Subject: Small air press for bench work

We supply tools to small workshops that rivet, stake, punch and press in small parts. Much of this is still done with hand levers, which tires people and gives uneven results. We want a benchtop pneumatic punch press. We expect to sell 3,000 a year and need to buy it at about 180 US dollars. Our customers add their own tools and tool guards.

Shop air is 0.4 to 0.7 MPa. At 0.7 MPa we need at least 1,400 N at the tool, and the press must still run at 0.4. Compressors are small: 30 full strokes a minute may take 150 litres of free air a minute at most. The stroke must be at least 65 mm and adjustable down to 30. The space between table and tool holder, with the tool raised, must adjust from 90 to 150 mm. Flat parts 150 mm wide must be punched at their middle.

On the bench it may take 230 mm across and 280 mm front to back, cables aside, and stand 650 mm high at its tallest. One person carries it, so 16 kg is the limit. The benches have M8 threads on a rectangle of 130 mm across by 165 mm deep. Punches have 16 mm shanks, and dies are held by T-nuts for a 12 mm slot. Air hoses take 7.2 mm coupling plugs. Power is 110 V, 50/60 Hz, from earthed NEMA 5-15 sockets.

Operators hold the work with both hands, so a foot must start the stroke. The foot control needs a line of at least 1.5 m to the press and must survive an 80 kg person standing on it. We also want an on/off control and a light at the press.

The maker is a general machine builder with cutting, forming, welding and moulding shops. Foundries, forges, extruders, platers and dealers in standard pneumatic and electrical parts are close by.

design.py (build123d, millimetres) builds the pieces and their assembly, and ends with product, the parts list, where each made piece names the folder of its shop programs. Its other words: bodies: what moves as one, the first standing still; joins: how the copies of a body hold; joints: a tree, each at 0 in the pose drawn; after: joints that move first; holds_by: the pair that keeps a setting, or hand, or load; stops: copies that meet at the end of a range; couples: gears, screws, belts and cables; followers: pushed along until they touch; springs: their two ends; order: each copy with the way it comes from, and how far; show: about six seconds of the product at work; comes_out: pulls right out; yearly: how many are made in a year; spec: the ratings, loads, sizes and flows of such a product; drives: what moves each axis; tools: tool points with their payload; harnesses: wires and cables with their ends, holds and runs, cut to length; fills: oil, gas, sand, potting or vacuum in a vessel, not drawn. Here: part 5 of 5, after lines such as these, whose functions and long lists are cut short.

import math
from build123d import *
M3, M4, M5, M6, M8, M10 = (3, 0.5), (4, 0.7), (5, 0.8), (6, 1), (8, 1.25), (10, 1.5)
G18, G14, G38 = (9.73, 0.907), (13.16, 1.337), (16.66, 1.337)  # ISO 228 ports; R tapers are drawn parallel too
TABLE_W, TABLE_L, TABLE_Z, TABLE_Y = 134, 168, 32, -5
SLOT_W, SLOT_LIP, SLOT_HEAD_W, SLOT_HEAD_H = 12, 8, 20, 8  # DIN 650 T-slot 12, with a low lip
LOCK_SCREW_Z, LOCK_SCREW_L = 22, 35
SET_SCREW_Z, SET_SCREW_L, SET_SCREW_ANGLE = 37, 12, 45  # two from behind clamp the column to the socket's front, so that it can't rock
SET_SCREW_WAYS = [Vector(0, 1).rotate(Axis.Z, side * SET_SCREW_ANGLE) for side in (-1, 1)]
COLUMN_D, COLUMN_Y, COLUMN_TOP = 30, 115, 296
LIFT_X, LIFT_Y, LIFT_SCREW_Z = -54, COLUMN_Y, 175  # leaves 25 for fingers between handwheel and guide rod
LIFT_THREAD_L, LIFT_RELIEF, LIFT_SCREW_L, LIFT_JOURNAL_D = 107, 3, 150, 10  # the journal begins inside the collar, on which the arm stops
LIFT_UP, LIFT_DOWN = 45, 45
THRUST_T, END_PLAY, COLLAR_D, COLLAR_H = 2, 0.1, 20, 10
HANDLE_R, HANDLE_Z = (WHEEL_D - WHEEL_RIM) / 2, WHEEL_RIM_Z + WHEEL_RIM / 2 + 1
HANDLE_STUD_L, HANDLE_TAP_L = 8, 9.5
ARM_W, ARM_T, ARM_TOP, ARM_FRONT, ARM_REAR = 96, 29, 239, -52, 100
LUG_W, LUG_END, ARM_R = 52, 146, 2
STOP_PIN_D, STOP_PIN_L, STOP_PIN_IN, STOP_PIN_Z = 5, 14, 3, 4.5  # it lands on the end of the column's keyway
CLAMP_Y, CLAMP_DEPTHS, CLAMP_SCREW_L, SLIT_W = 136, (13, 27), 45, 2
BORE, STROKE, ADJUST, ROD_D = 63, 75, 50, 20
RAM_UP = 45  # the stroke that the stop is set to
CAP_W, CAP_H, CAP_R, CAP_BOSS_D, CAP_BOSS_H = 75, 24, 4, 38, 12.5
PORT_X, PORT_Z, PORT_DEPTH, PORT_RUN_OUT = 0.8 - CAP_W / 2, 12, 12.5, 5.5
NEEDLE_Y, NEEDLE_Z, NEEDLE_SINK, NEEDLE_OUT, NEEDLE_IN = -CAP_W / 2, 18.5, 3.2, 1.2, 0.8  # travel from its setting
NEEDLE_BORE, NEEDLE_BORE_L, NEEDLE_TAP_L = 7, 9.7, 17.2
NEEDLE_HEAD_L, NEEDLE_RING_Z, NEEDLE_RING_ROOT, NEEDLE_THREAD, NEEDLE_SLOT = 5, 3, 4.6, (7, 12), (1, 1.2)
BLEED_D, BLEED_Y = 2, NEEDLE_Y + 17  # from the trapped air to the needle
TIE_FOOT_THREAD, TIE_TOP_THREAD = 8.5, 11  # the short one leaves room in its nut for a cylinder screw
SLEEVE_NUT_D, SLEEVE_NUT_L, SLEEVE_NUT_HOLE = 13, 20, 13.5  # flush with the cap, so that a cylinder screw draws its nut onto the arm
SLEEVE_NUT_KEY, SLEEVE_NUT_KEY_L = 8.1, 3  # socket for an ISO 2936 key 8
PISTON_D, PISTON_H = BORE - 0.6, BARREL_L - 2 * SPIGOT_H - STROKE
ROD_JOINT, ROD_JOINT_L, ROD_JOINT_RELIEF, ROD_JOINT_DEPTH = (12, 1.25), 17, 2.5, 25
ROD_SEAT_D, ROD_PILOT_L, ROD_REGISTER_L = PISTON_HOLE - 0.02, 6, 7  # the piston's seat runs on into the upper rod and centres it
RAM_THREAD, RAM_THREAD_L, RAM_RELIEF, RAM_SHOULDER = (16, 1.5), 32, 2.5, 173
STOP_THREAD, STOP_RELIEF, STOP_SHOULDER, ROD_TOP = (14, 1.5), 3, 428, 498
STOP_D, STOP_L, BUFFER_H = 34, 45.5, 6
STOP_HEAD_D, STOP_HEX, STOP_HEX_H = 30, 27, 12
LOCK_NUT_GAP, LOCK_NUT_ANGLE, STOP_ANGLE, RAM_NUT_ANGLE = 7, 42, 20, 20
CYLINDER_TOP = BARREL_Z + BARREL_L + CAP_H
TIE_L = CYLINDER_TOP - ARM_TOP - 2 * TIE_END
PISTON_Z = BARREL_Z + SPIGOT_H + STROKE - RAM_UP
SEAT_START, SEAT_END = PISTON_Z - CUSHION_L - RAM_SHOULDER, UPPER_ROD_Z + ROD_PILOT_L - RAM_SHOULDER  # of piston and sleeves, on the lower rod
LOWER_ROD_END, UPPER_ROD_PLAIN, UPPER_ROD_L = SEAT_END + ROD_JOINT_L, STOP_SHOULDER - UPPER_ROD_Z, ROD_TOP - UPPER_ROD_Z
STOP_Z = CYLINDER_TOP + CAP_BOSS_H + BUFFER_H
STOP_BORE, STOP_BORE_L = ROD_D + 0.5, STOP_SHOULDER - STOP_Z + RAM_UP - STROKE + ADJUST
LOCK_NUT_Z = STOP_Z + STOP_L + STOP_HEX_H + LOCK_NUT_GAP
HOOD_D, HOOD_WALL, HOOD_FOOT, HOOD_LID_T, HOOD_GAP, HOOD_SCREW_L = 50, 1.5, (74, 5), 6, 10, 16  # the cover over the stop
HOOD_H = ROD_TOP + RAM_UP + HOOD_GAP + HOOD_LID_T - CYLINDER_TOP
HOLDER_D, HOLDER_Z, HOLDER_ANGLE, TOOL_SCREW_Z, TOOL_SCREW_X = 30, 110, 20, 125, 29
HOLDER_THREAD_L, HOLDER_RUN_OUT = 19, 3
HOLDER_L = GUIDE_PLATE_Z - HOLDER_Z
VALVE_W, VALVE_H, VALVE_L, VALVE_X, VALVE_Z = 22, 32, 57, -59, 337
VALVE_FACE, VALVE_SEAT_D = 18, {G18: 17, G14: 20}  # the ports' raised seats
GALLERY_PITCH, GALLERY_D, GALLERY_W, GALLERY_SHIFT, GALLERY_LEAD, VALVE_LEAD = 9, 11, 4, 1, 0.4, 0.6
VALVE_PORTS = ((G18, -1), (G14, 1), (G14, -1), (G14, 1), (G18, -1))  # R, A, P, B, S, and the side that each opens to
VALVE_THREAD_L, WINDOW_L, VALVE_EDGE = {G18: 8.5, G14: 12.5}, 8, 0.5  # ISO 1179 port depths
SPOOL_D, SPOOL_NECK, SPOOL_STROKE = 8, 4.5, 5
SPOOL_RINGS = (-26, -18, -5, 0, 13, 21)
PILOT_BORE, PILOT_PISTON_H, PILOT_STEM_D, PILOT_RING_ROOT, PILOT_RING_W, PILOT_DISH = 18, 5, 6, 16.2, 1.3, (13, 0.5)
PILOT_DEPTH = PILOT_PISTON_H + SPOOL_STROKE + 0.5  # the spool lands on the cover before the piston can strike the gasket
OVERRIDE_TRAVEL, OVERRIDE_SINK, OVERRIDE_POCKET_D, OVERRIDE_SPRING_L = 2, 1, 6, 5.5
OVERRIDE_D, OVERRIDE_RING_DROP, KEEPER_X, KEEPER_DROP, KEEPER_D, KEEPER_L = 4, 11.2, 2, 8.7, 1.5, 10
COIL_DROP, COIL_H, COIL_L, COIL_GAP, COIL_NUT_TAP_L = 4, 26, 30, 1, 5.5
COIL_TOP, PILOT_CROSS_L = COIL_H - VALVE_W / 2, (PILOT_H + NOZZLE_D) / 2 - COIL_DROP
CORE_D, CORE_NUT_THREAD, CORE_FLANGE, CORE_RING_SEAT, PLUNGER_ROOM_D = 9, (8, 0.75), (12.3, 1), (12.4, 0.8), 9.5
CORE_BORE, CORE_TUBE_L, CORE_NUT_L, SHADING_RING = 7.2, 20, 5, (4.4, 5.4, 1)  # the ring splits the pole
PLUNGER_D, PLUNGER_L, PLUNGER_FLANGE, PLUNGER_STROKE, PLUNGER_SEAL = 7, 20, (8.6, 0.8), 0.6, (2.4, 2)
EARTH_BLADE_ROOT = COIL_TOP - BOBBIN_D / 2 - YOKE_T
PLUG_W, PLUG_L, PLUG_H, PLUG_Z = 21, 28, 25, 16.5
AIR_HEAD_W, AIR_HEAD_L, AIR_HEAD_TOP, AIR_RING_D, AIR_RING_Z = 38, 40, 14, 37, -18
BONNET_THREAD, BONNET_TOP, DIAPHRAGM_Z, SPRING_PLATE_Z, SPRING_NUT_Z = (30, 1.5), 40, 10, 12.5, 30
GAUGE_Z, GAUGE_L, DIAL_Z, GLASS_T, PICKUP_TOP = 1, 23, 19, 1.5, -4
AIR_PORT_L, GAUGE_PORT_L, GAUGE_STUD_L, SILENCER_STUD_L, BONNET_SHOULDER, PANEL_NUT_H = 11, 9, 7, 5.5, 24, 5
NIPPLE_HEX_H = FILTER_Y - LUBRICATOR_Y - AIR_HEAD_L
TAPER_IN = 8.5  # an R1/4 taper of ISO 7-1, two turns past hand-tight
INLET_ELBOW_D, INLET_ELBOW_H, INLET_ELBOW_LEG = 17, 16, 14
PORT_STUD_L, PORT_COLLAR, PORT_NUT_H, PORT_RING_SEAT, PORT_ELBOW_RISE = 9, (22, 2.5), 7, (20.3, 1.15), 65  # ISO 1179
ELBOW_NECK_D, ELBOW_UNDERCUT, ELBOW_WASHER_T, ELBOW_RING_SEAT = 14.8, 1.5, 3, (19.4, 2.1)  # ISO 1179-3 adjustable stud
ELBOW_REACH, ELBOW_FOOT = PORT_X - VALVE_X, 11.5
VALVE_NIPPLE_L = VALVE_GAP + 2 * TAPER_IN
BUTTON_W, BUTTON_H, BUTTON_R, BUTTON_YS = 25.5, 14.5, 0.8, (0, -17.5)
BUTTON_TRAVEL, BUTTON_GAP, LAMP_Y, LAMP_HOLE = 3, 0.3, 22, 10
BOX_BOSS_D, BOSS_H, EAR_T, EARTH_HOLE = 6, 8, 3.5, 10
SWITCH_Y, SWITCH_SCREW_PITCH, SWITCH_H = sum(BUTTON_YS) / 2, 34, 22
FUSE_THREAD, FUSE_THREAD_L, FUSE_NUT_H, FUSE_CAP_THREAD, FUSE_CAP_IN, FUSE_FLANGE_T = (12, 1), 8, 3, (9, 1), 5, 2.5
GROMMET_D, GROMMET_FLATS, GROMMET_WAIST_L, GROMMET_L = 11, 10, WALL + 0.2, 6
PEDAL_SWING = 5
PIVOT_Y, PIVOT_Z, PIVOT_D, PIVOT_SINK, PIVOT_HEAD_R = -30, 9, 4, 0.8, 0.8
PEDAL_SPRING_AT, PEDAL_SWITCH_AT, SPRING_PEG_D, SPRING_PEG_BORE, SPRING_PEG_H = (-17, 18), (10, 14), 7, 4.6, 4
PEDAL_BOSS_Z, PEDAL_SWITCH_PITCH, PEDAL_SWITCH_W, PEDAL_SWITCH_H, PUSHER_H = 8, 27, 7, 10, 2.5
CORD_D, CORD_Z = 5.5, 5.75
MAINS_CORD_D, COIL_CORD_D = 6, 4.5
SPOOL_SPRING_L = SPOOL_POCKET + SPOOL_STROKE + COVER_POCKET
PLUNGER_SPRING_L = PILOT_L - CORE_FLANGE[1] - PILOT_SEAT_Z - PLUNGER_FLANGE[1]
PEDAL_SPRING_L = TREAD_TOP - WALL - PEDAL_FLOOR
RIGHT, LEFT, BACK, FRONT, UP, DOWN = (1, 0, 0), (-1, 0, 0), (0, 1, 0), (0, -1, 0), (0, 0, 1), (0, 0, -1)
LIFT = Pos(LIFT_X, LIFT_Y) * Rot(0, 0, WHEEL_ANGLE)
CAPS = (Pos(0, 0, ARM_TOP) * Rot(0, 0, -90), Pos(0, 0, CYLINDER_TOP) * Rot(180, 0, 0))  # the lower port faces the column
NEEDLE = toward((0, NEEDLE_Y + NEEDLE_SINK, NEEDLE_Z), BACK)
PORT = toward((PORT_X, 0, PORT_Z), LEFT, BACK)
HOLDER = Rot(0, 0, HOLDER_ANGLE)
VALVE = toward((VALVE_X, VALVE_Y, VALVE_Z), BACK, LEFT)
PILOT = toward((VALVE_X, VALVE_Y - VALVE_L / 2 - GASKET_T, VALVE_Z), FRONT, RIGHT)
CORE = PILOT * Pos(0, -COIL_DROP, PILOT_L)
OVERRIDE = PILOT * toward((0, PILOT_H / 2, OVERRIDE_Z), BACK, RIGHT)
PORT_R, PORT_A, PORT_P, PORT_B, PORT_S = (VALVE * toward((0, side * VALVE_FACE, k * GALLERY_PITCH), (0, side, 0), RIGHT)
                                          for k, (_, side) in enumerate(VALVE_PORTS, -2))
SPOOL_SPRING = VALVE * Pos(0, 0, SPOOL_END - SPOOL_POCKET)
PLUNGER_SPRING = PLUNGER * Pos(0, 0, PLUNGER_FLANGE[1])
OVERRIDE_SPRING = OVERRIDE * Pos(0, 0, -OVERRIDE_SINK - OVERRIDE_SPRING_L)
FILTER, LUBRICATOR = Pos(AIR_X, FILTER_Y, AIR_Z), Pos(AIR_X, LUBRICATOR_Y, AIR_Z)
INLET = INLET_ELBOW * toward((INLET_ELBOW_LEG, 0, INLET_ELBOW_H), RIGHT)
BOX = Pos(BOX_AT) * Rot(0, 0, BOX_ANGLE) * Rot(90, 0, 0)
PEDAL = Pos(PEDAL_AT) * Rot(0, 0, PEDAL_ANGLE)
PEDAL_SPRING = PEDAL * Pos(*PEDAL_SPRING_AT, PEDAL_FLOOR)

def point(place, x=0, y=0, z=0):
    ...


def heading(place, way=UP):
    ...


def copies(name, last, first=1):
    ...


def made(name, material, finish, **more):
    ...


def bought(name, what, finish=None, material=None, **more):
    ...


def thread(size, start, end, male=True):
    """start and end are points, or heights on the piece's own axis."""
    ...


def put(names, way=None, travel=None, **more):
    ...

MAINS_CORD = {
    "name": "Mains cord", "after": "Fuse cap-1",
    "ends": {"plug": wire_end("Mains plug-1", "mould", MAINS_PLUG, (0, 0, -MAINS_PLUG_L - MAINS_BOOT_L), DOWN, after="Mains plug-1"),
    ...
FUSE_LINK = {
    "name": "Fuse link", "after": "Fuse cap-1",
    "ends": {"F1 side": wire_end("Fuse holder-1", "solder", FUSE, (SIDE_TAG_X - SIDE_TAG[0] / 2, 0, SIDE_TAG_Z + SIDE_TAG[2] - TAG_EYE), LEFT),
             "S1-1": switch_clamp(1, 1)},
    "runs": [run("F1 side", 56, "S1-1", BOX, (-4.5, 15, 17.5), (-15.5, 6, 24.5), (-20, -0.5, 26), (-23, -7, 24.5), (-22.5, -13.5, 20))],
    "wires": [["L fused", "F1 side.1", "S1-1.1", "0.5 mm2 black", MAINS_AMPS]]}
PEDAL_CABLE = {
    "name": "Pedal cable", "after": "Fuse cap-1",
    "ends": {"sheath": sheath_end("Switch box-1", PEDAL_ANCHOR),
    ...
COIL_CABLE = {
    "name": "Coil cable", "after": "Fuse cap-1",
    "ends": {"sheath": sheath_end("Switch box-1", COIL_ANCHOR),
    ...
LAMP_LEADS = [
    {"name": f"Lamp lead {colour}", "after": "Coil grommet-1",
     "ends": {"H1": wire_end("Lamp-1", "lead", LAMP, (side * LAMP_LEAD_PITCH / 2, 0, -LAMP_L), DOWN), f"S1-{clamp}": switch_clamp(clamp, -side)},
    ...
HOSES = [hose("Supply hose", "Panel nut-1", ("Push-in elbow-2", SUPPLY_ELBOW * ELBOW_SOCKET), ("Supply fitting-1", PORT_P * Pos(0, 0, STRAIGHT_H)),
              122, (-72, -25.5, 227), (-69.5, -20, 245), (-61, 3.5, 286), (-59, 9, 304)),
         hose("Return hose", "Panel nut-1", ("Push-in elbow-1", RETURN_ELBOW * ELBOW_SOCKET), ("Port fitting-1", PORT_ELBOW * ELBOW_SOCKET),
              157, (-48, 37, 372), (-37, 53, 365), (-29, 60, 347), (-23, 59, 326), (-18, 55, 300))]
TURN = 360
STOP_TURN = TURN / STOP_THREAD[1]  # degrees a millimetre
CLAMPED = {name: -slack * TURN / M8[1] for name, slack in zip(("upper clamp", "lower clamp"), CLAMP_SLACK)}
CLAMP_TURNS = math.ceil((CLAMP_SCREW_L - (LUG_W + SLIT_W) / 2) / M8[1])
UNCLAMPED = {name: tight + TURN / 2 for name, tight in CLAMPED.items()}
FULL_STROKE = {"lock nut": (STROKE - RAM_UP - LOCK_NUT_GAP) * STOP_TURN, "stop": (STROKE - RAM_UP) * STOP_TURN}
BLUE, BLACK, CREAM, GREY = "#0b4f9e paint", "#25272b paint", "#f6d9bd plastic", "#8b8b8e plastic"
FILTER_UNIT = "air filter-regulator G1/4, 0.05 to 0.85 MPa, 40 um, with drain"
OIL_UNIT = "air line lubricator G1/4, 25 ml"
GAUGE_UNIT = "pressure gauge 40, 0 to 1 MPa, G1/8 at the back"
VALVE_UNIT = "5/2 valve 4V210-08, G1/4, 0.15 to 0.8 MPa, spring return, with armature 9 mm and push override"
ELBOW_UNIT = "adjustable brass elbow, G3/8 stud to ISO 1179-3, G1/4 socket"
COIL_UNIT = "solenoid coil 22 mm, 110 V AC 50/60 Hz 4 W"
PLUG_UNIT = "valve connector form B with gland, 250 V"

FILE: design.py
SWITCH_UNIT = "on-off push button switch, two-pole, latching, 250 V 10 A, screw clamps for two wires each"
FUSE_UNIT = "panel fuse holder 5 x 20 with screw cap, 250 V"
CORD_RELIEF_UNIT, MAINS_RELIEF_UNIT, COIL_RELIEF_UNIT = (
    f"two-piece strain relief grommet {GROMMET_D} x {GROMMET_FLATS} for cable {d}" for d in (CORD_D, MAINS_CORD_D, COIL_CORD_D))
MICROSWITCH_UNIT = "microswitch 250 V 5 A, normally open, with foot"
AIR_PORTS = [thread(G14, (0, side * AIR_HEAD_L / 2, 0), (0, side * (AIR_HEAD_L / 2 - AIR_PORT_L), 0), male=False) for side in (1, -1)]
VALVE_PARTS = [*(f"{name}-1" for name in ("Valve body", "Spool spring", "Valve cover", "Pilot housing", "Pilot plug", "Sealing washer", "Override spring",
                                          "Keeper pin", "Core plate", "Core tube", "Fixed core", "Shading ring", "Core O-ring", "Plunger spring")),
               *copies("Cover screw", 2), *copies("Pilot screw", 2), *copies("Valve gasket", 2)]
VALVE_BODIES = {"pilot piston": ["Pilot piston-1", "Pilot O-ring-1"], "spool": ["Spool-1", *copies("Spool O-ring", len(SPOOL_RINGS))],
                "plunger": ["Plunger-1", *copies("Plunger seal", 2)], "override": ["Override-1", "Override O-ring-1"]}
ELBOW_PARTS = ["Valve elbow-1", "Elbow nut-1", "Elbow washer-1", "Elbow O-ring-1"]
COIL_PARTS = ["Coil-1", "Bobbin-1", "Winding-1", "Yoke-1", *copies("Coil tab", 2), "Earth tab-1"]
PLUG_PARTS = ["Coil plug-1", "Plug gasket-1", "Plug insert-1", *copies("Plug terminal", 3), "Gland grommet-1", "Gland nut-1"]
FILTER_PARTS = ["Filter head-1", "Filter bowl-1", "Filter bowl O-ring-1", "Drain-1", "Drain seal-1", "Swirl vane-1", "Filter element-1", "Baffle-1",
                "Poppet spring-1", "Poppet-1", "Diaphragm-1", "Regulator spring-1", "Spring nut-1", "Bonnet-1"]
OIL_PARTS = ["Lubricator head-1", "Oil bowl-1", "Oil bowl O-ring-1", "Oil pickup-1", "Check ball-1", "Filler plug-1", "Sight dome-1", "Drip knob-1"]
CUSHIONS = ("lower cushion", "upper cushion")
NEEDLE_OPEN, NEEDLE_SHUT = -NEEDLE_OUT * TURN / M5[1], NEEDLE_IN * TURN / M5[1]
OUT_OF_BOX, BEHIND_BOX = heading(BOX), heading(BOX, DOWN)


def cap_steps(k, inward):
    outward, aside = [-v for v in inward], heading(CAPS[k - 1] * NEEDLE, DOWN)
    return [put(f"End cap-{k}"), put(f"Rod bush-{k}", inward, 40), put(f"Rod seal-{k}", outward, 12), put(f"Cushion seal-{k}", inward, 12),
            put(f"Barrel O-ring-{k}", inward, 8),
            {"group": f"needle {k}", "steps": [put(f"Cushion needle-{k}"), put(f"Needle O-ring-{k}", aside, 8)]}, put(f"@needle {k}", aside, 28),
            put(f"Needle keeper-{k}", aside, 5)]


product = {
    "name": "Benchtop pneumatic punch press, 200 kgf",
    "yearly": 3000,
    "pieces": {
        **made("Base", "cast iron", BLUE),
        **made("Column", "steel C45", "chrome"),
        **made("Arm", "cast iron", BLUE, threads=[thread(M10, (LIFT_X, LIFT_Y, 0), (LIFT_X, LIFT_Y, -ARM_T), male=False)]),
        **made("Nameplate", "aluminium 5052-H32", "black paint"),
        **made("Top plate", "alloy steel 42CrMo4", "zinc steel"),
        **made("Height screw", "steel C45", "zinc steel", threads=[thread(M10, 0, LIFT_THREAD_L)]),
        **bought("Column screw", f"ISO4762 M8x{LOCK_SCREW_L}", "blackened steel"),
        **bought("Column set screw", f"ISO4026 M8x{SET_SCREW_L}", "blackened steel"),
        **bought("Clamp screw", f"ISO4762 M8x{CLAMP_SCREW_L}", "blackened steel"),
        **bought("Stop pin", f"coiled spring pin ISO 8750 {STOP_PIN_D}x{STOP_PIN_L}", "blackened steel", "spring steel"),
        **bought("Top plate screw", "ISO4762 M6x16", "blackened steel"),
        **bought("Drive rivet", "round head grooved pin ISO 8746 2x5", "brass", "brass"),
        **bought("Guide bush", "sintered bronze bush 12 x 16 x 20", "bronze", "sintered bronze"),
        **bought("Journal bush", "wrapped plain bush, PTFE lined, 10 x 12 x 6", "bronze", "bronze"),
        **bought("Set collar", "set collar DIN 705 A10", "blackened steel", "steel",
                 threads=[thread(M5, (LIFT_JOURNAL_D / 2, 0, COLLAR_H / 2), (COLLAR_D / 2, 0, COLLAR_H / 2), male=False)]),
        **bought("Collar screw", "ISO4026 M5x5"),
        **bought("Thrust washer", "bronze thrust washer 10 x 20 x 2", "bronze", "sintered bronze"),
        **bought("Handwheel", "disc handwheel 60, bore 10 H7, cross-drilled", "chrome", "zinc",
                 threads=[thread(M5, (HANDLE_R, 0, HANDLE_Z), (HANDLE_R, 0, HANDLE_Z - HANDLE_TAP_L), male=False)]),
        **bought("Handwheel pin", "coiled spring pin ISO 8750 3x20", "blackened steel", "spring steel"),
        **bought("Handwheel grip", "fixed machine handle 12 x 32, M5", "chrome", "steel", threads=[thread(M5, 0, -HANDLE_STUD_L)]),

        **made("End cap", "aluminium A380", BLACK,
               threads=[thread(M5, (0, NEEDLE_Y + NEEDLE_BORE_L, NEEDLE_Z), (0, NEEDLE_Y + NEEDLE_TAP_L, NEEDLE_Z), male=False),
                        thread(G38, (PORT_X, 0, PORT_Z), (PORT_X + PORT_DEPTH, 0, PORT_Z), male=False)]),
        **made("Barrel", "aluminium 6063-T6", "aluminium"),
        **made("Tie rod", "steel C45", "zinc steel", threads=[thread(M8, 0, TIE_FOOT_THREAD), thread(M8, TIE_L - TIE_TOP_THREAD, TIE_L)]),
        **made("Sleeve nut", "cold-heading steel C10C", "zinc steel", threads=[thread(M8, SLEEVE_NUT_KEY_L, SLEEVE_NUT_L, male=False)]),
        **made("Lower rod", "steel C45", "chrome", threads=[thread(RAM_THREAD, -RAM_RELIEF, -RAM_THREAD_L),
                                                            thread(ROD_JOINT, SEAT_END + ROD_JOINT_RELIEF, LOWER_ROD_END)]),
        # The upper rod's plain length is hard chromed; its finish is that of the bare thread
        **made("Upper rod", "steel C45", "steel", threads=[thread(ROD_JOINT, ROD_REGISTER_L, ROD_JOINT_DEPTH, male=False),
                                                           thread(STOP_THREAD, UPPER_ROD_PLAIN + STOP_RELIEF, UPPER_ROD_L)]),
        **made("Piston", "aluminium 6061-T6", "aluminium"),
        **made("Wear ring", "acetal (POM)", "white plastic", flexible=True),
        **made("Cushion sleeve", "aluminium 6061-T6", "aluminium"),
        **made("Cushion needle", "brass C360", "brass", threads=[thread(M5, *NEEDLE_THREAD)]),
        **made("Stroke stop", "steel C45", "blackened steel", threads=[thread(STOP_THREAD, STOP_BORE_L, STOP_L + STOP_HEX_H, male=False)]),
        **made("Buffer", "rubber PU", "#e4e4e6 plastic"),
        **made("Stop cover", "mild steel S235", BLACK),
        **bought("Stop cover screw", f"ISO4762 M8x{HOOD_SCREW_L}", "blackened steel"),
        **bought("Type label", "self-adhesive type label 28 x 43", "#ececee plastic", "PET"),
        **bought("Cylinder screw", "ISO4762 M8x30", "blackened steel"),
        **bought("Barrel O-ring", "ORING 60x1.5", material="rubber NBR"),
        **bought("Needle O-ring", "ORING 4.5x1.5", material="rubber NBR"),
        **bought("Needle keeper", "self-locking retaining ring for bore 7", "blackened steel", "spring steel"),
        **bought("Piston seal", "ORING 57x3", material="rubber NBR"),
        **bought("Piston O-ring", "ORING 14x1.5", material="rubber NBR"),
        **bought("Rod bush", "sintered bronze bush 20 x 26 x 12", "bronze", "sintered bronze"),
        **bought("Rod seal", "pneumatic rod lip seal with wiper 20 x 28 x 5", "black rubber", "rubber NBR"),
        **bought("Cushion seal", "cushion lip seal 24 x 33 x 4", "black rubber", "rubber NBR"),
        **bought("Lock nut", "ISO4035 M14x1.5", "zinc steel"),  # with a fine thread it is sold as ISO 8675

        **made("Guide plate", "mild steel S235", "zinc steel"),
        **made("Tool holder", "steel C45", "chrome", threads=[thread(RAM_THREAD, HOLDER_L, HOLDER_L - HOLDER_THREAD_L, male=False)]),
        **made("Guide rod", "steel C45", "chrome"),
        **bought("Ram nut", "ISO4035 M16x1.5", "zinc steel"),  # with a fine thread it is sold as ISO 8675
        **bought("Tool screw", "ISO4762 M6x20", "blackened steel"),
        **bought("Guide washer", "ISO7089 M8"),
        **bought("Spring washer", "spring lock washer DIN 127 B8", "zinc steel", "spring steel"),
        **bought("Guide nut", "ISO4032 M8"),

        **bought("Valve body", VALVE_UNIT, "aluminium", "aluminium A380",
                 threads=[thread(size, (0, side * VALVE_FACE, k * GALLERY_PITCH), (0, side * (VALVE_FACE - VALVE_THREAD_L[size]), k * GALLERY_PITCH), male=False)
                          for k, (size, side) in enumerate(VALVE_PORTS, -2)]),
        **bought("Spool", VALVE_UNIT, "aluminium", "aluminium 6061-T6"),
        **bought("Spool spring", VALVE_UNIT, "steel", "spring steel"),
        **bought("Valve cover", VALVE_UNIT, "black plastic", "PA6-GF30"),
        **bought("Valve gasket", VALVE_UNIT, "black rubber", "rubber NBR"),
        **bought("Pilot piston", VALVE_UNIT, "white plastic", "acetal (POM)"),
        **bought("Pilot housing", VALVE_UNIT, "black plastic", "PA6-GF30"),
        **bought("Override", VALVE_UNIT, "#1459c0 plastic", "acetal (POM)"),
        **bought("Override spring", VALVE_UNIT, "stainless steel", "stainless steel 304"),
        **bought("Plunger spring", VALVE_UNIT, "stainless steel", "stainless steel 304"),
        **bought("Spool O-ring", VALVE_UNIT, "black rubber", "rubber NBR"),
        **bought("Pilot O-ring", VALVE_UNIT, "black rubber", "rubber NBR"),
        **bought("Override O-ring", VALVE_UNIT, "black rubber", "rubber NBR"),
        **bought("Core O-ring", VALVE_UNIT, "black rubber", "rubber NBR"),
        **bought("Cover screw", VALVE_UNIT, "zinc steel", "steel"),
        **bought("Pilot screw", VALVE_UNIT, "zinc steel", "steel"),
        **bought("Pilot plug", VALVE_UNIT, "nickel", "brass"),
        **bought("Sealing washer", VALVE_UNIT, "white plastic", "PA6"),
        **bought("Keeper pin", VALVE_UNIT, "blackened steel", "spring steel"),
        **bought("Core plate", VALVE_UNIT, "zinc steel", "steel"),
        **bought("Core tube", VALVE_UNIT, "nickel", "brass"),
        **bought("Fixed core", VALVE_UNIT, "stainless steel", "stainless steel 430", threads=[thread(CORE_NUT_THREAD, COIL_L, COIL_L + CORE_NUT_L)]),
        **bought("Shading ring", VALVE_UNIT, "copper", "copper"),
        **bought("Plunger", VALVE_UNIT, "stainless steel", "stainless steel 430"),
        **bought("Plunger seal", VALVE_UNIT, "black rubber", "rubber NBR"),
        **bought("Coil", COIL_UNIT, "#2c2c2e plastic", "PA6-GF30",
                 threads=[thread(M3, (0, COIL_TOP, PLUG_Z), (0, COIL_TOP - EARTH_BLADE_ROOT, PLUG_Z), male=False)]),
        **bought("Bobbin", COIL_UNIT, "white plastic", "PBT-GF30"),
        **bought("Winding", COIL_UNIT, "copper", "copper", grams=20),
        **bought("Yoke", COIL_UNIT, "zinc steel", "steel"),
        **bought("Coil tab", COIL_UNIT, "tin", "brass"),
        **bought("Earth tab", COIL_UNIT, "tin", "brass"),
        **bought("Coil nut", "knurled coil nut M8x0.75", "black plastic", "PA6", threads=[thread(CORE_NUT_THREAD, 0, COIL_NUT_TAP_L, male=False)]),
        **bought("Coil plug", PLUG_UNIT, "clear #4a1c0c plastic", "PC"),
        **bought("Plug gasket", PLUG_UNIT, "black rubber", "rubber NBR"),
        **bought("Plug insert", PLUG_UNIT, "black plastic", "PA6"),
        **bought("Plug terminal", PLUG_UNIT, "brass", "brass"),
        **bought("Gland grommet", PLUG_UNIT, "black rubber", "rubber NBR"),
        **bought("Gland nut", PLUG_UNIT, "#3a1c16 plastic", "PC"),
        **bought("Plug screw", "ISO7045 M3x30"),
        **bought("Silencer", "sintered bronze silencer, R1/8 taper thread", "brass", "sintered bronze", threads=[thread(G18, 0, -SILENCER_STUD_L)]),
        **bought("Valve elbow", ELBOW_UNIT, "brass", "brass",
                 threads=[thread(G38, -ELBOW_UNDERCUT, -PORT_STUD_L), thread(G38, ELBOW_WASHER_T, PORT_STUD_L),
                          thread(G14, (0, -ELBOW_FOOT, ELBOW_REACH), (0, VALVE_THREAD_L[G14] - ELBOW_FOOT, ELBOW_REACH), male=False)]),
        **bought("Elbow nut", ELBOW_UNIT, "brass", "brass", threads=[thread(G38, 0, PORT_NUT_H - ELBOW_WASHER_T, male=False)]),
        **bought("Elbow washer", ELBOW_UNIT, "brass", "brass"),
        **bought("Elbow O-ring", ELBOW_UNIT, "black rubber", "rubber NBR"),
        **bought("Port O-ring", "ORING 16.5x1.5", material="rubber NBR"),
        **bought("Valve nipple", "close nipple, R1/4 taper threads", "brass", "brass", threads=[thread(G14, 0, VALVE_NIPPLE_L)]),
        **bought("Thread tape", "PTFE thread tape", "white plastic", "PTFE"),
        **bought("Supply fitting", "push-in fitting for tube 8, R1/4 taper thread with sealant", "nickel", "brass", threads=[thread(G14, 0, -TAPER_IN)]),
        **bought("Port fitting", "push-in swivel elbow for tube 8, G3/8", "black plastic", "PBT-GF30", grams=30, threads=[thread(G38, 0, -PORT_STUD_L)]),
        **bought("Push-in elbow", "push-in swivel elbow for tube 8, R1/4 taper thread with sealant", "black plastic", "PBT-GF30", grams=18, threads=[thread(G14, 0, -TAPER_IN)]),

        **made("Air bracket", "mild steel S235", "zinc steel"),
        **bought("Bracket screw", "ISO4762 M5x10", "blackened steel"),
        **bought("Filter head", FILTER_UNIT, "black paint", "aluminium A380",
                 threads=[*AIR_PORTS, thread(G18, (-AIR_HEAD_W / 2, 0, GAUGE_Z), (GAUGE_PORT_L - AIR_HEAD_W / 2, 0, GAUGE_Z), male=False)]),
        **bought("Filter bowl", FILTER_UNIT, "clear", "PC"),
        **bought("Filter bowl O-ring", FILTER_UNIT, "black rubber", "rubber NBR"),
        **bought("Drain", FILTER_UNIT, "nickel", "brass"),
        **bought("Drain seal", FILTER_UNIT, "black rubber", "rubber NBR"),
        **bought("Swirl vane", FILTER_UNIT, "white plastic", "acetal (POM)"),
        **bought("Filter element", FILTER_UNIT, "copper", "sintered bronze"),
        **bought("Baffle", FILTER_UNIT, "white plastic", "acetal (POM)"),
        **bought("Poppet spring", FILTER_UNIT, "stainless steel", "stainless steel 304"),
        **bought("Poppet", FILTER_UNIT, "brass", "brass"),
        **bought("Diaphragm", FILTER_UNIT, "black rubber", "rubber NBR"),
        **bought("Regulator spring", FILTER_UNIT, "steel", "spring steel"),
        **bought("Spring nut", FILTER_UNIT, "zinc steel", "steel"),
        **bought("Bonnet", FILTER_UNIT, "black plastic", "acetal (POM)", threads=[thread(BONNET_THREAD, AIR_HEAD_TOP, BONNET_SHOULDER)]),
        **bought("Regulator knob", FILTER_UNIT, "black plastic", "acetal (POM)"),
        **bought("Panel nut", "panel nut M30x1.5", "black plastic", "acetal (POM)", threads=[thread(BONNET_THREAD, 0, PANEL_NUT_H, male=False)]),
        **bought("Gauge", GAUGE_UNIT, "black paint", "steel", grams=45, threads=[thread(G18, 0, -GAUGE_STUD_L)]),
        **bought("Gauge dial", GAUGE_UNIT, "white paint", "aluminium"),
        **bought("Gauge glass", GAUGE_UNIT, "clear", "acrylic"),
        **bought("Inlet elbow", "street elbow, R1/4 taper thread to G1/4 socket", "nickel", "brass",
                 threads=[thread(G14, 0, -TAPER_IN),
                          thread(G14, (INLET_ELBOW_LEG, 0, INLET_ELBOW_H), (INLET_ELBOW_LEG - VALVE_THREAD_L[G14], 0, INLET_ELBOW_H), male=False)]),
        **bought("Inlet plug", "quick coupling plug 7.2, R1/4 taper thread", "nickel", "brass", threads=[thread(G14, 0, -TAPER_IN)]),
        **bought("Nipple", "hexagon nipple, R1/4 taper threads", "nickel", "brass",
                 threads=[thread(G14, 0, -TAPER_IN), thread(G14, NIPPLE_HEX_H, NIPPLE_HEX_H + TAPER_IN)]),
        **bought("Lubricator head", OIL_UNIT, "black paint", "aluminium A380", threads=AIR_PORTS),
        **bought("Oil bowl", OIL_UNIT, "clear", "PC"),
        **bought("Oil pickup", OIL_UNIT, "white plastic", "PA6"),
        **bought("Check ball", OIL_UNIT, "stainless steel", "stainless steel 304"),
        **bought("Oil bowl O-ring", OIL_UNIT, "black rubber", "rubber NBR"),
        **bought("Filler plug", OIL_UNIT, "black plastic", "acetal (POM)"),
        **bought("Sight dome", OIL_UNIT, "#f03038 plastic", "PC"),
        **bought("Drip knob", OIL_UNIT, "brass", "brass"),

        **made("Box bracket", "mild steel S235", "zinc steel"),
        **made("Switch box", "ABS V0", CREAM),
        **made("Box lid", "ABS V0", CREAM),
        **bought("Box screw", "ISO7045 M4x12"),
        **bought("Box nut", "ISO10511 M4"),
        **bought("Earth stud", "STUD M4x12"),
        **bought("Earth nut", "ISO4032 M4"),
        **bought("Earth washer", "toothed lock washer DIN 6797 A4.3", "zinc steel", "spring steel"),
        **bought("Power switch", SWITCH_UNIT, "black plastic", "bakelite", grams=35),
        **bought("On button", SWITCH_UNIT, "#1fb866 plastic", "ABS"),
        **bought("Off button", SWITCH_UNIT, "#e60a1a plastic", "ABS"),
        **bought("Lamp", "neon indicator lamp 110 V 0.3 W, snap-in 10, with resistor and leads", "#c00812 plastic", "PC"),
        **bought("Terminal block", "feed-through screw terminal with foot, 1 way, 250 V 6 A", "white plastic", "PA6", grams=3),
        **bought("Fuse holder", FUSE_UNIT, "black plastic", "PA6",
                 threads=[thread(FUSE_THREAD, 0, FUSE_THREAD_L), thread(FUSE_CAP_THREAD, -FUSE_FLANGE_T, FUSE_CAP_IN + 2 - FUSE_FLANGE_T, male=False)]),

        **bought("Fuse cap", FUSE_UNIT, "black plastic", "PA6", threads=[thread(FUSE_CAP_THREAD, 0, FUSE_CAP_IN)]),
        **bought("Holder nut", "panel nut M12x1", "black plastic", "PA6", threads=[thread(FUSE_THREAD, 0, FUSE_NUT_H, male=False)]),
        **bought("Fuse", "fuse 5 x 20, 1 A 250 V", "clear", "glass"),
        **bought("Switch screw", "TAPPING 2.9x9.5"),
        **bought("Lid screw", "TAPPING 2.9x9.5"),
        **bought("Cord grommet", CORD_RELIEF_UNIT, "black plastic", "PA6"),
        **bought("Cord wedge", CORD_RELIEF_UNIT, "black plastic", "PA6"),
        **bought("Mains grommet", MAINS_RELIEF_UNIT, "black plastic", "PA6"),
        **bought("Mains wedge", MAINS_RELIEF_UNIT, "black plastic", "PA6"),
        **bought("Coil grommet", COIL_RELIEF_UNIT, "black plastic", "PA6"),
        **bought("Coil wedge", COIL_RELIEF_UNIT, "black plastic", "PA6"),
        **bought("Cable tie", "cable tie 2.5", "white plastic", "PA6", flexible=True),
        **bought("Pedal cable tie", "coated wire twist tie 100", "black plastic", "PVC", flexible=True),
        **bought("Mains cord tie", "coated wire twist tie 100", "black plastic", "PVC", flexible=True),
        **bought("Mains plug", "mains plug NEMA 5-15P, 125 V, moulded on its cord", "black plastic", "PVC"),

        **made("Pedal base", "ABS V0", GREY),
        **made("Pedal pad", "rubber NBR", "black rubber"),
        **made("Tread", "ABS V0", GREY),
        **made("Pedal pin", "cold-heading steel C10C", "zinc steel"),
        **made("Pedal spring", "spring steel", "steel"),
        **made("Cord clamp", "ABS V0", GREY),
        **bought("Pin clip", "DIN6799 3.2"),
        **bought("Microswitch", MICROSWITCH_UNIT, "black plastic", "PBT-GF30"),
        **bought("Microswitch button", MICROSWITCH_UNIT, "red plastic", "PBT-GF30"),
        **bought("Pedal screw", "TAPPING 2.9x9.5"),
    },
    "bodies": {
        "frame": ["Base-1", "Column-1"],  # it also takes the pedal's base, the hanks' ties and the mains plug, which lie loose on their cables
        "handwheel": ["Height screw-1", "Set collar-1", "Collar screw-1", "Handwheel-1", "Handwheel pin-1", "Handwheel grip-1"],
        "head": [
            *(f"{name}-1" for name in (
                "Arm", "Nameplate", "Guide bush", "Stop pin", "Barrel", "Type label", "Stop cover",
                "Valve nipple", "Thread tape", "Coil nut", "Plug screw", "Supply fitting", "Port fitting", "Port O-ring",
                "Air bracket", "Panel nut", "Gauge", "Gauge dial", "Gauge glass", "Inlet elbow", "Inlet plug", "Nipple",
                "Box bracket", "Switch box", "Box lid", "Power switch", "Lamp", "Terminal block",
                "Fuse holder", "Holder nut", "Fuse cap", "Fuse", "Cord grommet", "Cord wedge", "Mains grommet", "Mains wedge", "Coil grommet", "Coil wedge", "Cable tie")),
            *(copy for name in (
                "Drive rivet", "End cap", "Barrel O-ring", "Rod bush", "Rod seal", "Cushion seal", "Needle keeper",
                "Silencer", "Push-in elbow", "Box screw", "Box nut", "Earth stud", "Earth washer", "Stop cover screw") for copy in copies(name, 2)),
            *(copy for name in ("Tie rod", "Cylinder screw", "Bracket screw", "Lid screw", "Earth nut") for copy in copies(name, 4)),
            *copies("Switch screw", 3), *copies("Sleeve nut", 8), *ELBOW_PARTS, *VALVE_PARTS, *COIL_PARTS, *PLUG_PARTS, *FILTER_PARTS, *OIL_PARTS],
        "ram": ["Lower rod-1", "Upper rod-1", "Piston-1", "Piston seal-1", "Wear ring-1", "Piston O-ring-1", *copies("Cushion sleeve", 2), "Ram nut-1",
                "Guide plate-1", "Tool holder-1", "Guide rod-1", *copies("Guide washer", 2), "Spring washer-1", "Guide nut-1"],
        **{name: [f"Clamp screw-{k}"] for k, name in enumerate(CLAMPED, 1)},
        **{name: [f"Cushion needle-{k}", f"Needle O-ring-{k}"] for k, name in enumerate(CUSHIONS, 1)},
        "stop": ["Stroke stop-1", "Buffer-1"],
        "lock nut": ["Lock nut-1"],
        "tool screw": ["Tool screw-1"],
        **VALVE_BODIES,
        "regulator knob": ["Regulator knob-1"],
        "on button": ["On button-1"],
        "off button": ["Off button-1"],
        "tread": ["Tread-1"],
        "pedal contact": ["Microswitch button-1"],
    },
    "joins": [
        ["Stop pin-1", "Arm-1", "press"],
        ["Guide bush-1", "Arm-1", "press"], ["Drive rivet-1", "Arm-1", "press"], ["Drive rivet-2", "Arm-1", "press"],
        ["Journal bush-1", "Top plate-1", "press"], ["Handwheel pin-1", "Height screw-1", "press"], ["Handwheel pin-1", "Handwheel-1", "press"],
        ["Rod bush-1", "End cap-1", "press"], ["Rod bush-2", "End cap-2", "press"], ["Type label-1", "Barrel-1", "glue"],
        ["Needle keeper-1", "End cap-1", "press"], ["Needle keeper-2", "End cap-2", "press"],  # their sprung teeth bite into the bore
        ["Buffer-1", "Stroke stop-1", "press"],
        ["Thread tape-1", "Valve nipple-1", "tie"],  # it is wound on both threads, and only the ring that squeezes out is drawn
        ["Cable tie-1", "Tie rod-4", "tie"],
        *([stud, "Box bracket-1", "press"] for stud in copies("Earth stud", 2)),  # each clinches itself: the sheet flows into a groove under its head
        ["Lamp-1", "Box lid-1", "snap"], ["Pedal pad-1", "Pedal base-1", "glue"],
    ],
    "joints": [
        {"name": "handwheel", "type": "hinge", "on": "frame", "moves": "handwheel", "at": point(LIFT, z=COLUMN_TOP), "axis": DOWN,
         "range": [-LIFT_DOWN * TURN / M10[1], LIFT_UP * TURN / M10[1]], "after": UNCLAMPED},
        *({"name": name, "type": "screw", "on": "head", "moves": name, "at": [-LUG_W / 8, CLAMP_Y, ARM_TOP - below], "axis": RIGHT, "pitch": M8[1],
           "range": [tight, tight + CLAMP_TURNS * TURN], "comes_out": True} for (name, tight), below in zip(CLAMPED.items(), CLAMP_DEPTHS)),
        {"name": "height", "type": "slide", "on": "frame", "moves": "head", "at": [0, COLUMN_Y, ARM_TOP], "axis": UP, "range": [-LIFT_DOWN, LIFT_UP],
         "holds_by": ["Arm-1", "Column-1"]},
        {"name": "ram", "type": "slide", "on": "head", "moves": "ram", "at": [0, 0, PISTON_Z], "axis": UP, "range": [RAM_UP - STROKE, RAM_UP],
         "after": FULL_STROKE},
        # The stop keeps its setting once the lock nut is jammed on it. Its cover comes off for setting it.
        {"name": "stop", "type": "screw", "on": "ram", "moves": "stop", "at": [0, 0, STOP_Z + STOP_L], "axis": UP, "pitch": STOP_THREAD[1],
         "range": [(STROKE - ADJUST - RAM_UP) * STOP_TURN, FULL_STROKE["stop"]],
         "after": {"ram": RAM_UP, "lock nut": FULL_STROKE["lock nut"]}},
        {"name": "lock nut", "type": "screw", "on": "ram", "moves": "lock nut", "at": [0, 0, ROD_TOP], "axis": UP, "pitch": STOP_THREAD[1],
         "range": [-LOCK_NUT_GAP * STOP_TURN, (ROD_TOP - LOCK_NUT_Z + 1.5) * STOP_TURN], "comes_out": True},
        {"name": "tool screw", "type": "screw", "on": "ram", "moves": "tool screw", "at": point(HOLDER, HOLDER_D / 2, 0, TOOL_SCREW_Z), "axis": heading(HOLDER, LEFT), "pitch": M6[1],
         "range": [-7 * TURN, (TOOL_SCREW_X - HOLDER_D / 2) * TURN], "comes_out": True},
        *({"name": name, "type": "screw", "on": "head", "moves": name, "at": point(cap * NEEDLE, z=NEEDLE_THREAD[0]), "axis": heading(cap * NEEDLE), "pitch": M5[1],
           "range": [NEEDLE_OPEN, NEEDLE_SHUT], "holds_by": [f"Needle O-ring-{k}", f"End cap-{k}"]} for k, (name, cap) in enumerate(zip(CUSHIONS, CAPS), 1)),
        {"name": "pilot", "type": "slide", "on": "head", "moves": "pilot piston", "at": point(PILOT, z=SPOOL_STROKE), "axis": BACK, "range": [0, SPOOL_STROKE]},
        {"name": "spool", "type": "slide", "on": "head", "moves": "spool", "at": point(VALVE), "axis": BACK, "range": [0, SPOOL_STROKE]},
        {"name": "plunger", "type": "slide", "on": "head", "moves": "plunger", "at": point(CORE), "axis": FRONT, "range": [0, PLUNGER_STROKE]},
        {"name": "override", "type": "slide", "on": "head", "moves": "override", "at": point(OVERRIDE, z=-KEEPER_DROP), "axis": DOWN, "range": [0, OVERRIDE_TRAVEL]},
        # The regulator's knob stops after some turns, inside the bought unit
        {"name": "regulator", "type": "hinge", "on": "head", "moves": "regulator knob", "at": point(FILTER, z=BONNET_TOP), "axis": UP},
        *({"name": name, "type": "slide", "on": "head", "moves": name, "at": point(BOX, 0, y, BOSS_H + SWITCH_H), "axis": BEHIND_BOX, "range": [0, BUTTON_TRAVEL]}
          for name, y in zip(("on button", "off button"), BUTTON_YS)),
        {"name": "pedal", "type": "hinge", "on": "frame", "moves": "tread", "at": point(PEDAL, 0, PIVOT_Y, PIVOT_Z), "axis": heading(PEDAL, LEFT),
         "range": [0, PEDAL_SWING]},
        {"name": "pedal contact", "type": "slide", "on": "frame", "moves": "pedal contact", "at": point(PEDAL, *PEDAL_SWITCH_AT, PEDAL_BOSS_Z + PEDAL_SWITCH_H),
         "axis": UP, "range": [-1.2, 0]},
    ],
    "stops": [
        {"joint": "height", "at": LIFT_UP, "between": ["Arm-1", "Set collar-1"]},
        {"joint": "height", "at": -LIFT_DOWN, "between": ["Stop pin-1", "Column-1"]},
        {"joint": "ram", "at": RAM_UP, "between": ["Piston-1", "End cap-2"]},
        {"joint": "ram", "at": RAM_UP - STROKE, "between": ["Piston-1", "End cap-1"]},
        *({"joint": name, "at": at, "between": [f"Cushion needle-{k}", f"{other}-{k}"]}
          for k, name in enumerate(CUSHIONS, 1) for at, other in ((NEEDLE_OPEN, "Needle keeper"), (NEEDLE_SHUT, "End cap"))),
        {"joint": "pilot", "at": 0, "between": ["Pilot piston-1", "Pilot housing-1"]},
        {"joint": "spool", "at": SPOOL_STROKE, "between": ["Spool-1", "Valve cover-1"]},
        {"joint": "plunger", "at": 0, "between": ["Plunger seal-1", "Pilot housing-1"]},
        {"joint": "plunger", "at": PLUNGER_STROKE, "between": ["Plunger-1", "Fixed core-1"]},
        {"joint": "override", "at": 0, "between": ["Override-1", "Keeper pin-1"]},
        {"joint": "override", "at": OVERRIDE_TRAVEL, "between": ["Override-1", "Pilot housing-1"]},
        {"joint": "pedal", "at": 0, "between": ["Tread-1", "Pedal base-1"]},
        {"joint": "pedal", "at": PEDAL_SWING, "between": ["Tread-1", "Pedal base-1"]},
    ],
    "couples": [{"follows": "height", "drive": "handwheel", "ratio": M10[1] / TURN, "between": ["Arm-1", "Height screw-1"]}],
    "followers": [{"joint": "spool", "between": ["Spool-1", "Pilot piston-1"], "toward": -1},
                  {"joint": "pedal contact", "between": ["Microswitch button-1", "Tread-1"], "toward": 1}],
    "springs": [
        {"copy": "Spool spring-1", "from": ["spool", point(SPOOL_SPRING)], "to": ["head", point(SPOOL_SPRING, z=SPOOL_SPRING_L)]},
        {"copy": "Plunger spring-1", "from": ["plunger", point(PLUNGER_SPRING)], "to": ["head", point(PLUNGER_SPRING, z=PLUNGER_SPRING_L)]},
        {"copy": "Override spring-1", "from": ["head", point(OVERRIDE_SPRING)], "to": ["override", point(OVERRIDE_SPRING, z=OVERRIDE_SPRING_L)]},
        {"copy": "Pedal spring-1", "from": ["frame", point(PEDAL_SPRING)], "to": ["tread", point(PEDAL_SPRING, z=PEDAL_SPRING_L)]},
    ],
    "drives": [
        # The ram has no brake: without air it may sink to its stop.
        {"joint": "ram", "by": ["Barrel-1", "Piston-1"], "rated": 1570, "peak": 1962, "speed": 200, "brake": False},  # 0.7 MPa on 2803 mm2, 80% delivered
        {"joint": "pilot", "by": ["Pilot housing-1", "Pilot piston-1"], "rated": 102, "peak": 178, "speed": 200, "brake": False},  # 0.4 and 0.7 MPa on 254 mm2
        {"joint": "plunger", "by": ["Coil-1", "Plunger-1"], "rated": 4, "peak": 6, "speed": 60, "brake": False},
    ],
    "tools": [{"on": "Tool holder-1", "at": [0, 0, HOLDER_Z], "payload_kg": 2}],
    "fills": [{"in": "Oil bowl-1", "of": "mineral oil", "litres": 0.02}],
    # Supply: 110 V AC, 50/60 Hz, 0.05 A, from a wall socket through the black three-core cord.
    # Live core > 1 A fuse > power switch, 1 to 2 > grey cable > pedal microswitch > grey cable > terminal > white cable > valve coil, 4 W
    # > white cable > power switch, 4 to 3 > neutral core. The fuse guards every wire behind it: the thinnest bears 5 A.
    # The lamp lies between the switch's clamps 2 and 4. The off button opens both poles, and air then lifts the ram.
    # The cord's earth core has a stud of its own on the unpainted box bracket, which is screwed to the arm; a second stud earths the coil's yoke.
    # Each cable is gripped where it leaves: by wedged grommets in the box, a clamp in the pedal and a gland in the coil's plug.
    # Air: 0.4 to 0.7 MPa > air unit > supply hose > port P. Port A is screwed to the top cap; port B > return hose > bottom cap.
    # There is no sensor, heater or interlock.
    "harnesses": [MAINS_CORD, FUSE_LINK, PEDAL_CABLE, COIL_CABLE, *LAMP_LEADS, *HOSES],
    "order": [
        # The column is turned by hand until the side screw enters its seat. The set screws are tightened first, and all three to 10 N m.
        put("Base-1"), put("Column-1", UP, 50), put("Column screw-1", RIGHT, 30),
        *(put(f"Column set screw-{k}", heading(Pos(), way), 20) for k, way in enumerate(SET_SCREW_WAYS, 1)),
        {"group": "arm", "steps": [put("Arm-1"), put("Guide bush-1", UP, 45), put("Nameplate-1", FRONT, 10), put(copies("Drive rivet", 2), FRONT, 10),
                                   put("Stop pin-1", LEFT, 55), put(copies("Clamp screw", 2), RIGHT, 55)]},
        put("@arm", UP, 100), put("Height screw-1", UP, 70), put("Set collar-1", UP, 45), put("Collar screw-1", LEFT, 10), put("Thrust washer-1", UP, 40),
        {"group": "top plate", "steps": [put("Top plate-1"), put("Journal bush-1", UP, 10)]},
        put("@top plate", UP, 35), put(copies("Top plate screw", 2), UP, 20), put("Thrust washer-2", UP, 30),
        put("Handwheel-1", UP, 30), put("Handwheel pin-1", FRONT, 25), put("Handwheel grip-1", UP, 12),
        # The rods' joint is tightened to 25 N m, the tie rods to 6, the cylinder screws to 12 and the stop cover's to 3.
        # That joint takes thread locker, as do the screws of column, cylinder, top plate and collar
        {"group": "piston", "steps": [put("Lower rod-1"), put("Cushion sleeve-1", UP, 70), put("Piston-1", UP, 55), put("Piston O-ring-1", UP, 45),
                                      put("Cushion sleeve-2", UP, 40), put("Upper rod-1", UP, 28), put("Piston seal-1", DOWN, 10), put("Wear ring-1", UP, 10)]},
        {"group": "top cap", "steps": cap_steps(2, DOWN)},
        {"group": "valve", "steps": [
            put(sum(VALVE_BODIES.values(), VALVE_PARTS)), put(COIL_PARTS, FRONT, 38), put("Coil nut-1", FRONT, 8),
            put(copies("Silencer", 2), DOWN, 8), put("Supply fitting-1", DOWN, 20), put("Valve nipple-1", UP, 12), put("Thread tape-1", in_place="wound"),
            put(ELBOW_PARTS, UP, 12), put("Push-in elbow-1", UP, 38)]},
        {"group": "cylinder", "steps": [
            *cap_steps(1, UP), put("@piston", UP, 135), put("Barrel-1", UP, 240), put("@top cap", UP, 145), put(copies("Sleeve nut", 4), DOWN, 25),
            put(copies("Tie rod", 4), UP, 140), put(copies("Sleeve nut", 8, 5), UP, 25), put("Type label-1", FRONT, 10), put("@valve", LEFT, 12)]},
        put("@cylinder", UP, 105), put(copies("Cylinder screw", 4), DOWN, 45), put("Port O-ring-1", BACK, 5), put("Port fitting-1", BACK, 12),
        {"group": "stop", "steps": [put("Stroke stop-1"), put("Buffer-1", DOWN, 6)]},
        put("@stop", UP, 105), put("Lock nut-1", UP, 35), put("Stop cover-1", UP, 120), put(copies("Stop cover screw", 2), UP, 20),
        put("Ram nut-1", DOWN, 32),
        {"group": "guide", "steps": [put("Guide rod-1"), put("Guide washer-1", DOWN, 25), put("Guide plate-1", DOWN, 25), put("Guide washer-2", DOWN, 20),
                                     put("Spring washer-1", DOWN, 20), put("Guide nut-1", DOWN, 15)]},
        put("@guide", DOWN, 70), put("Tool holder-1", DOWN, 20), put("Tool screw-1", heading(HOLDER, RIGHT), 10),
        {"group": "air unit", "steps": [
            put([*FILTER_PARTS, "Regulator knob-1"]), put(["Gauge-1", "Gauge dial-1", "Gauge glass-1"], LEFT, 10), put("Inlet elbow-1", BACK, 10),
            put("Inlet plug-1", LEFT, 10), put("Nipple-1", FRONT, 10), put(OIL_PARTS, FRONT, 10), put("Push-in elbow-2", FRONT, 10)]},
        put("Air bracket-1", LEFT, 10), put(copies("Bracket screw", 2), LEFT, 14), put("@air unit", DOWN, 50), put("Panel nut-1", UP, 38),
        # The box is wired on the bench. The fuse's tags are soldered and the earth rings go on first; terminal and switch are wired
        # above the box and then screwed in; the grommets close on the sheaths; the lamp's leads go in last, with the lid held off.
        {"group": "lid", "steps": [put("Box lid-1"), put("Lamp-1", OUT_OF_BOX, 22)]},
        {"group": "switch box", "steps": [
            put("Box bracket-1"), put(copies("Earth stud", 2), BEHIND_BOX, 15), put(copies("Earth nut", 2), OUT_OF_BOX, 12), put("Switch box-1", OUT_OF_BOX, 15),
            put(copies("Box screw", 2), OUT_OF_BOX, 40), put(copies("Box nut", 2), BEHIND_BOX, 10),
            put("Fuse holder-1", BEHIND_BOX, 40), put("Holder nut-1", OUT_OF_BOX, 30), put("Fuse-1", BEHIND_BOX, 32), put("Fuse cap-1", BEHIND_BOX, 15),
            put(copies("Earth washer", 2), OUT_OF_BOX, 30), put(copies("Earth nut", 4, 3), OUT_OF_BOX, 30),
            put("Terminal block-1", OUT_OF_BOX, 25), put(["Power switch-1", "On button-1", "Off button-1"], OUT_OF_BOX, 25),
            put(copies("Switch screw", 3), OUT_OF_BOX, 30),
            *(put([f"{cord} grommet-1", f"{cord} wedge-1"], OUT_OF_BOX, 10) for cord in ("Mains", "Cord", "Coil")),
            put("@lid", OUT_OF_BOX, 25), put(copies("Lid screw", 4), BEHIND_BOX, 36)]},
        put("@switch box", UP, 20), put(copies("Bracket screw", 4, 3), UP, 25),
        put(PLUG_PARTS, UP, 14), put("Plug screw-1", UP, 35), put("Cable tie-1", in_place="tied"),  # the plug is wired and closed in the hand
        # The grey cable is threaded into the tray and soldered to the microswitch before that goes in.
        {"group": "pedal", "steps": [
            put("Pedal base-1"), put(["Microswitch-1", "Microswitch button-1"], UP, 20), put("Cord clamp-1", UP, 20), put(copies("Pedal screw", 4), UP, 25),
            put("Pedal spring-1", UP, 25), put("Tread-1", UP, 30), put("Pedal pin-1", heading(PEDAL, RIGHT), 80), put("Pin clip-1", UP, 8),
            put("Pedal pad-1", DOWN, 5)]},
        put("@pedal", UP, 30), put("Pedal cable tie-1", in_place="tied"), put("Mains plug-1", UP, 20), put("Mains cord tie-1", in_place="tied"),
    ],
    "show": [
        {"move": {"on button": BUTTON_TRAVEL, "ram": RAM_UP, **UNCLAMPED}, "seconds": 0.7},
        {"light": True, "seconds": 0.2},
        {"move": {**FULL_STROKE, "handwheel": -20 * TURN}, "seconds": 1.5},
        {"move": CLAMPED, "seconds": 0.2},
        *[{"move": {"pedal": PEDAL_SWING, "plunger": PLUNGER_STROKE, "pilot": SPOOL_STROKE}, "seconds": 0.3},
          {"move": {"ram": RAM_UP - STROKE}, "seconds": 0.6},
          {"move": {"pedal": 0, "plunger": 0, "pilot": 0}, "seconds": 0.3},
          {"move": {"ram": RAM_UP}, "seconds": 0.6}] * 2,
        {"move": {"off button": BUTTON_TRAVEL, "on button": 0}, "seconds": 0.2},
        {"light": False, "seconds": 0.1},
    ],
    "spec": {
        "grams": 14050,
        "size": [301, 309, CYLINDER_TOP + HOOD_H],  # with the pedal beside it, and back to the mains cord's tie; 604 high with the head up
        "volts": 110,
        "watts": 5,
        "mates": [["Base-1", "T-slot 12"], ["Lower rod-1", "rod thread M16x1.5"],
                  *([f"End cap-{k}", "G3/8 port", point(cap * PORT), heading(cap * PORT)] for k, cap in enumerate(CAPS, 1)),
                  *(["Valve body-1", "G1/4 port", point(port), heading(port)] for port in (PORT_P, PORT_A, PORT_B)),
                  *(["Valve body-1", "G1/8 port", point(port), heading(port)] for port in (PORT_R, PORT_S))],
        "work": [{"drive": "ram", "by": "fluid", "out": "ram", "travel": STROKE, "newtons": 1570, "rated": 1962},
                 {"drive": "handwheel", "by": "hand", "out": "height", "travel": LIFT_UP + LIFT_DOWN, "newtons": 75}],
        "loads": [{"on": "Tool holder-1", "newtons": 1962, "way": UP, "at": [0, 0, HOLDER_Z]},
                  {"on": "Base-1", "newtons": 1962, "way": DOWN, "at": [0, SLOT_HEAD_W, TABLE_Z]},
                  {"in": "Barrel-1", "bar": 7}],
        "flows": [{"of": "air", "bar": 7, "in": point(INLET, z=22), "out": [0, 20, PISTON_Z + PISTON_H + 20],
                   "open": {"plunger": PLUNGER_STROKE, "pilot": SPOOL_STROKE}, "shut": {"pilot": 0}, "bore": 2},
                  {"of": "air", "bar": 7, "in": point(INLET, z=22), "out": [0, 20, PISTON_Z - 20],
                   "open": {"pilot": 0}, "shut": {"plunger": PLUNGER_STROKE, "pilot": SPOOL_STROKE}, "bore": 2},
                  {"of": "air", "bar": 7, "in": point(VALVE, y=-VALVE_H / 4), "out": point(PILOT, z=PILOT_DEPTH - PILOT_DISH[1] / 2),
                   "open": {"plunger": PLUNGER_STROKE, "pilot": SPOOL_STROKE}, "shut": {"plunger": 0, "pilot": SPOOL_STROKE}, "bore": 0.5},
                  *({"of": "air", "bar": 7, "in": point(cap, 0, BLEED_Y, CAP_H + 1), "out": point(cap * PORT, z=-PORT_DEPTH), "bore": 0.4,
                     "open": {**FULL_STROKE, "ram": end, name: NEEDLE_OPEN}, "shut": {**FULL_STROKE, "ram": end, name: NEEDLE_SHUT}}
                    for name, cap, end in zip(CUSHIONS, CAPS, (RAM_UP - STROKE, RAM_UP)))],
    },
}
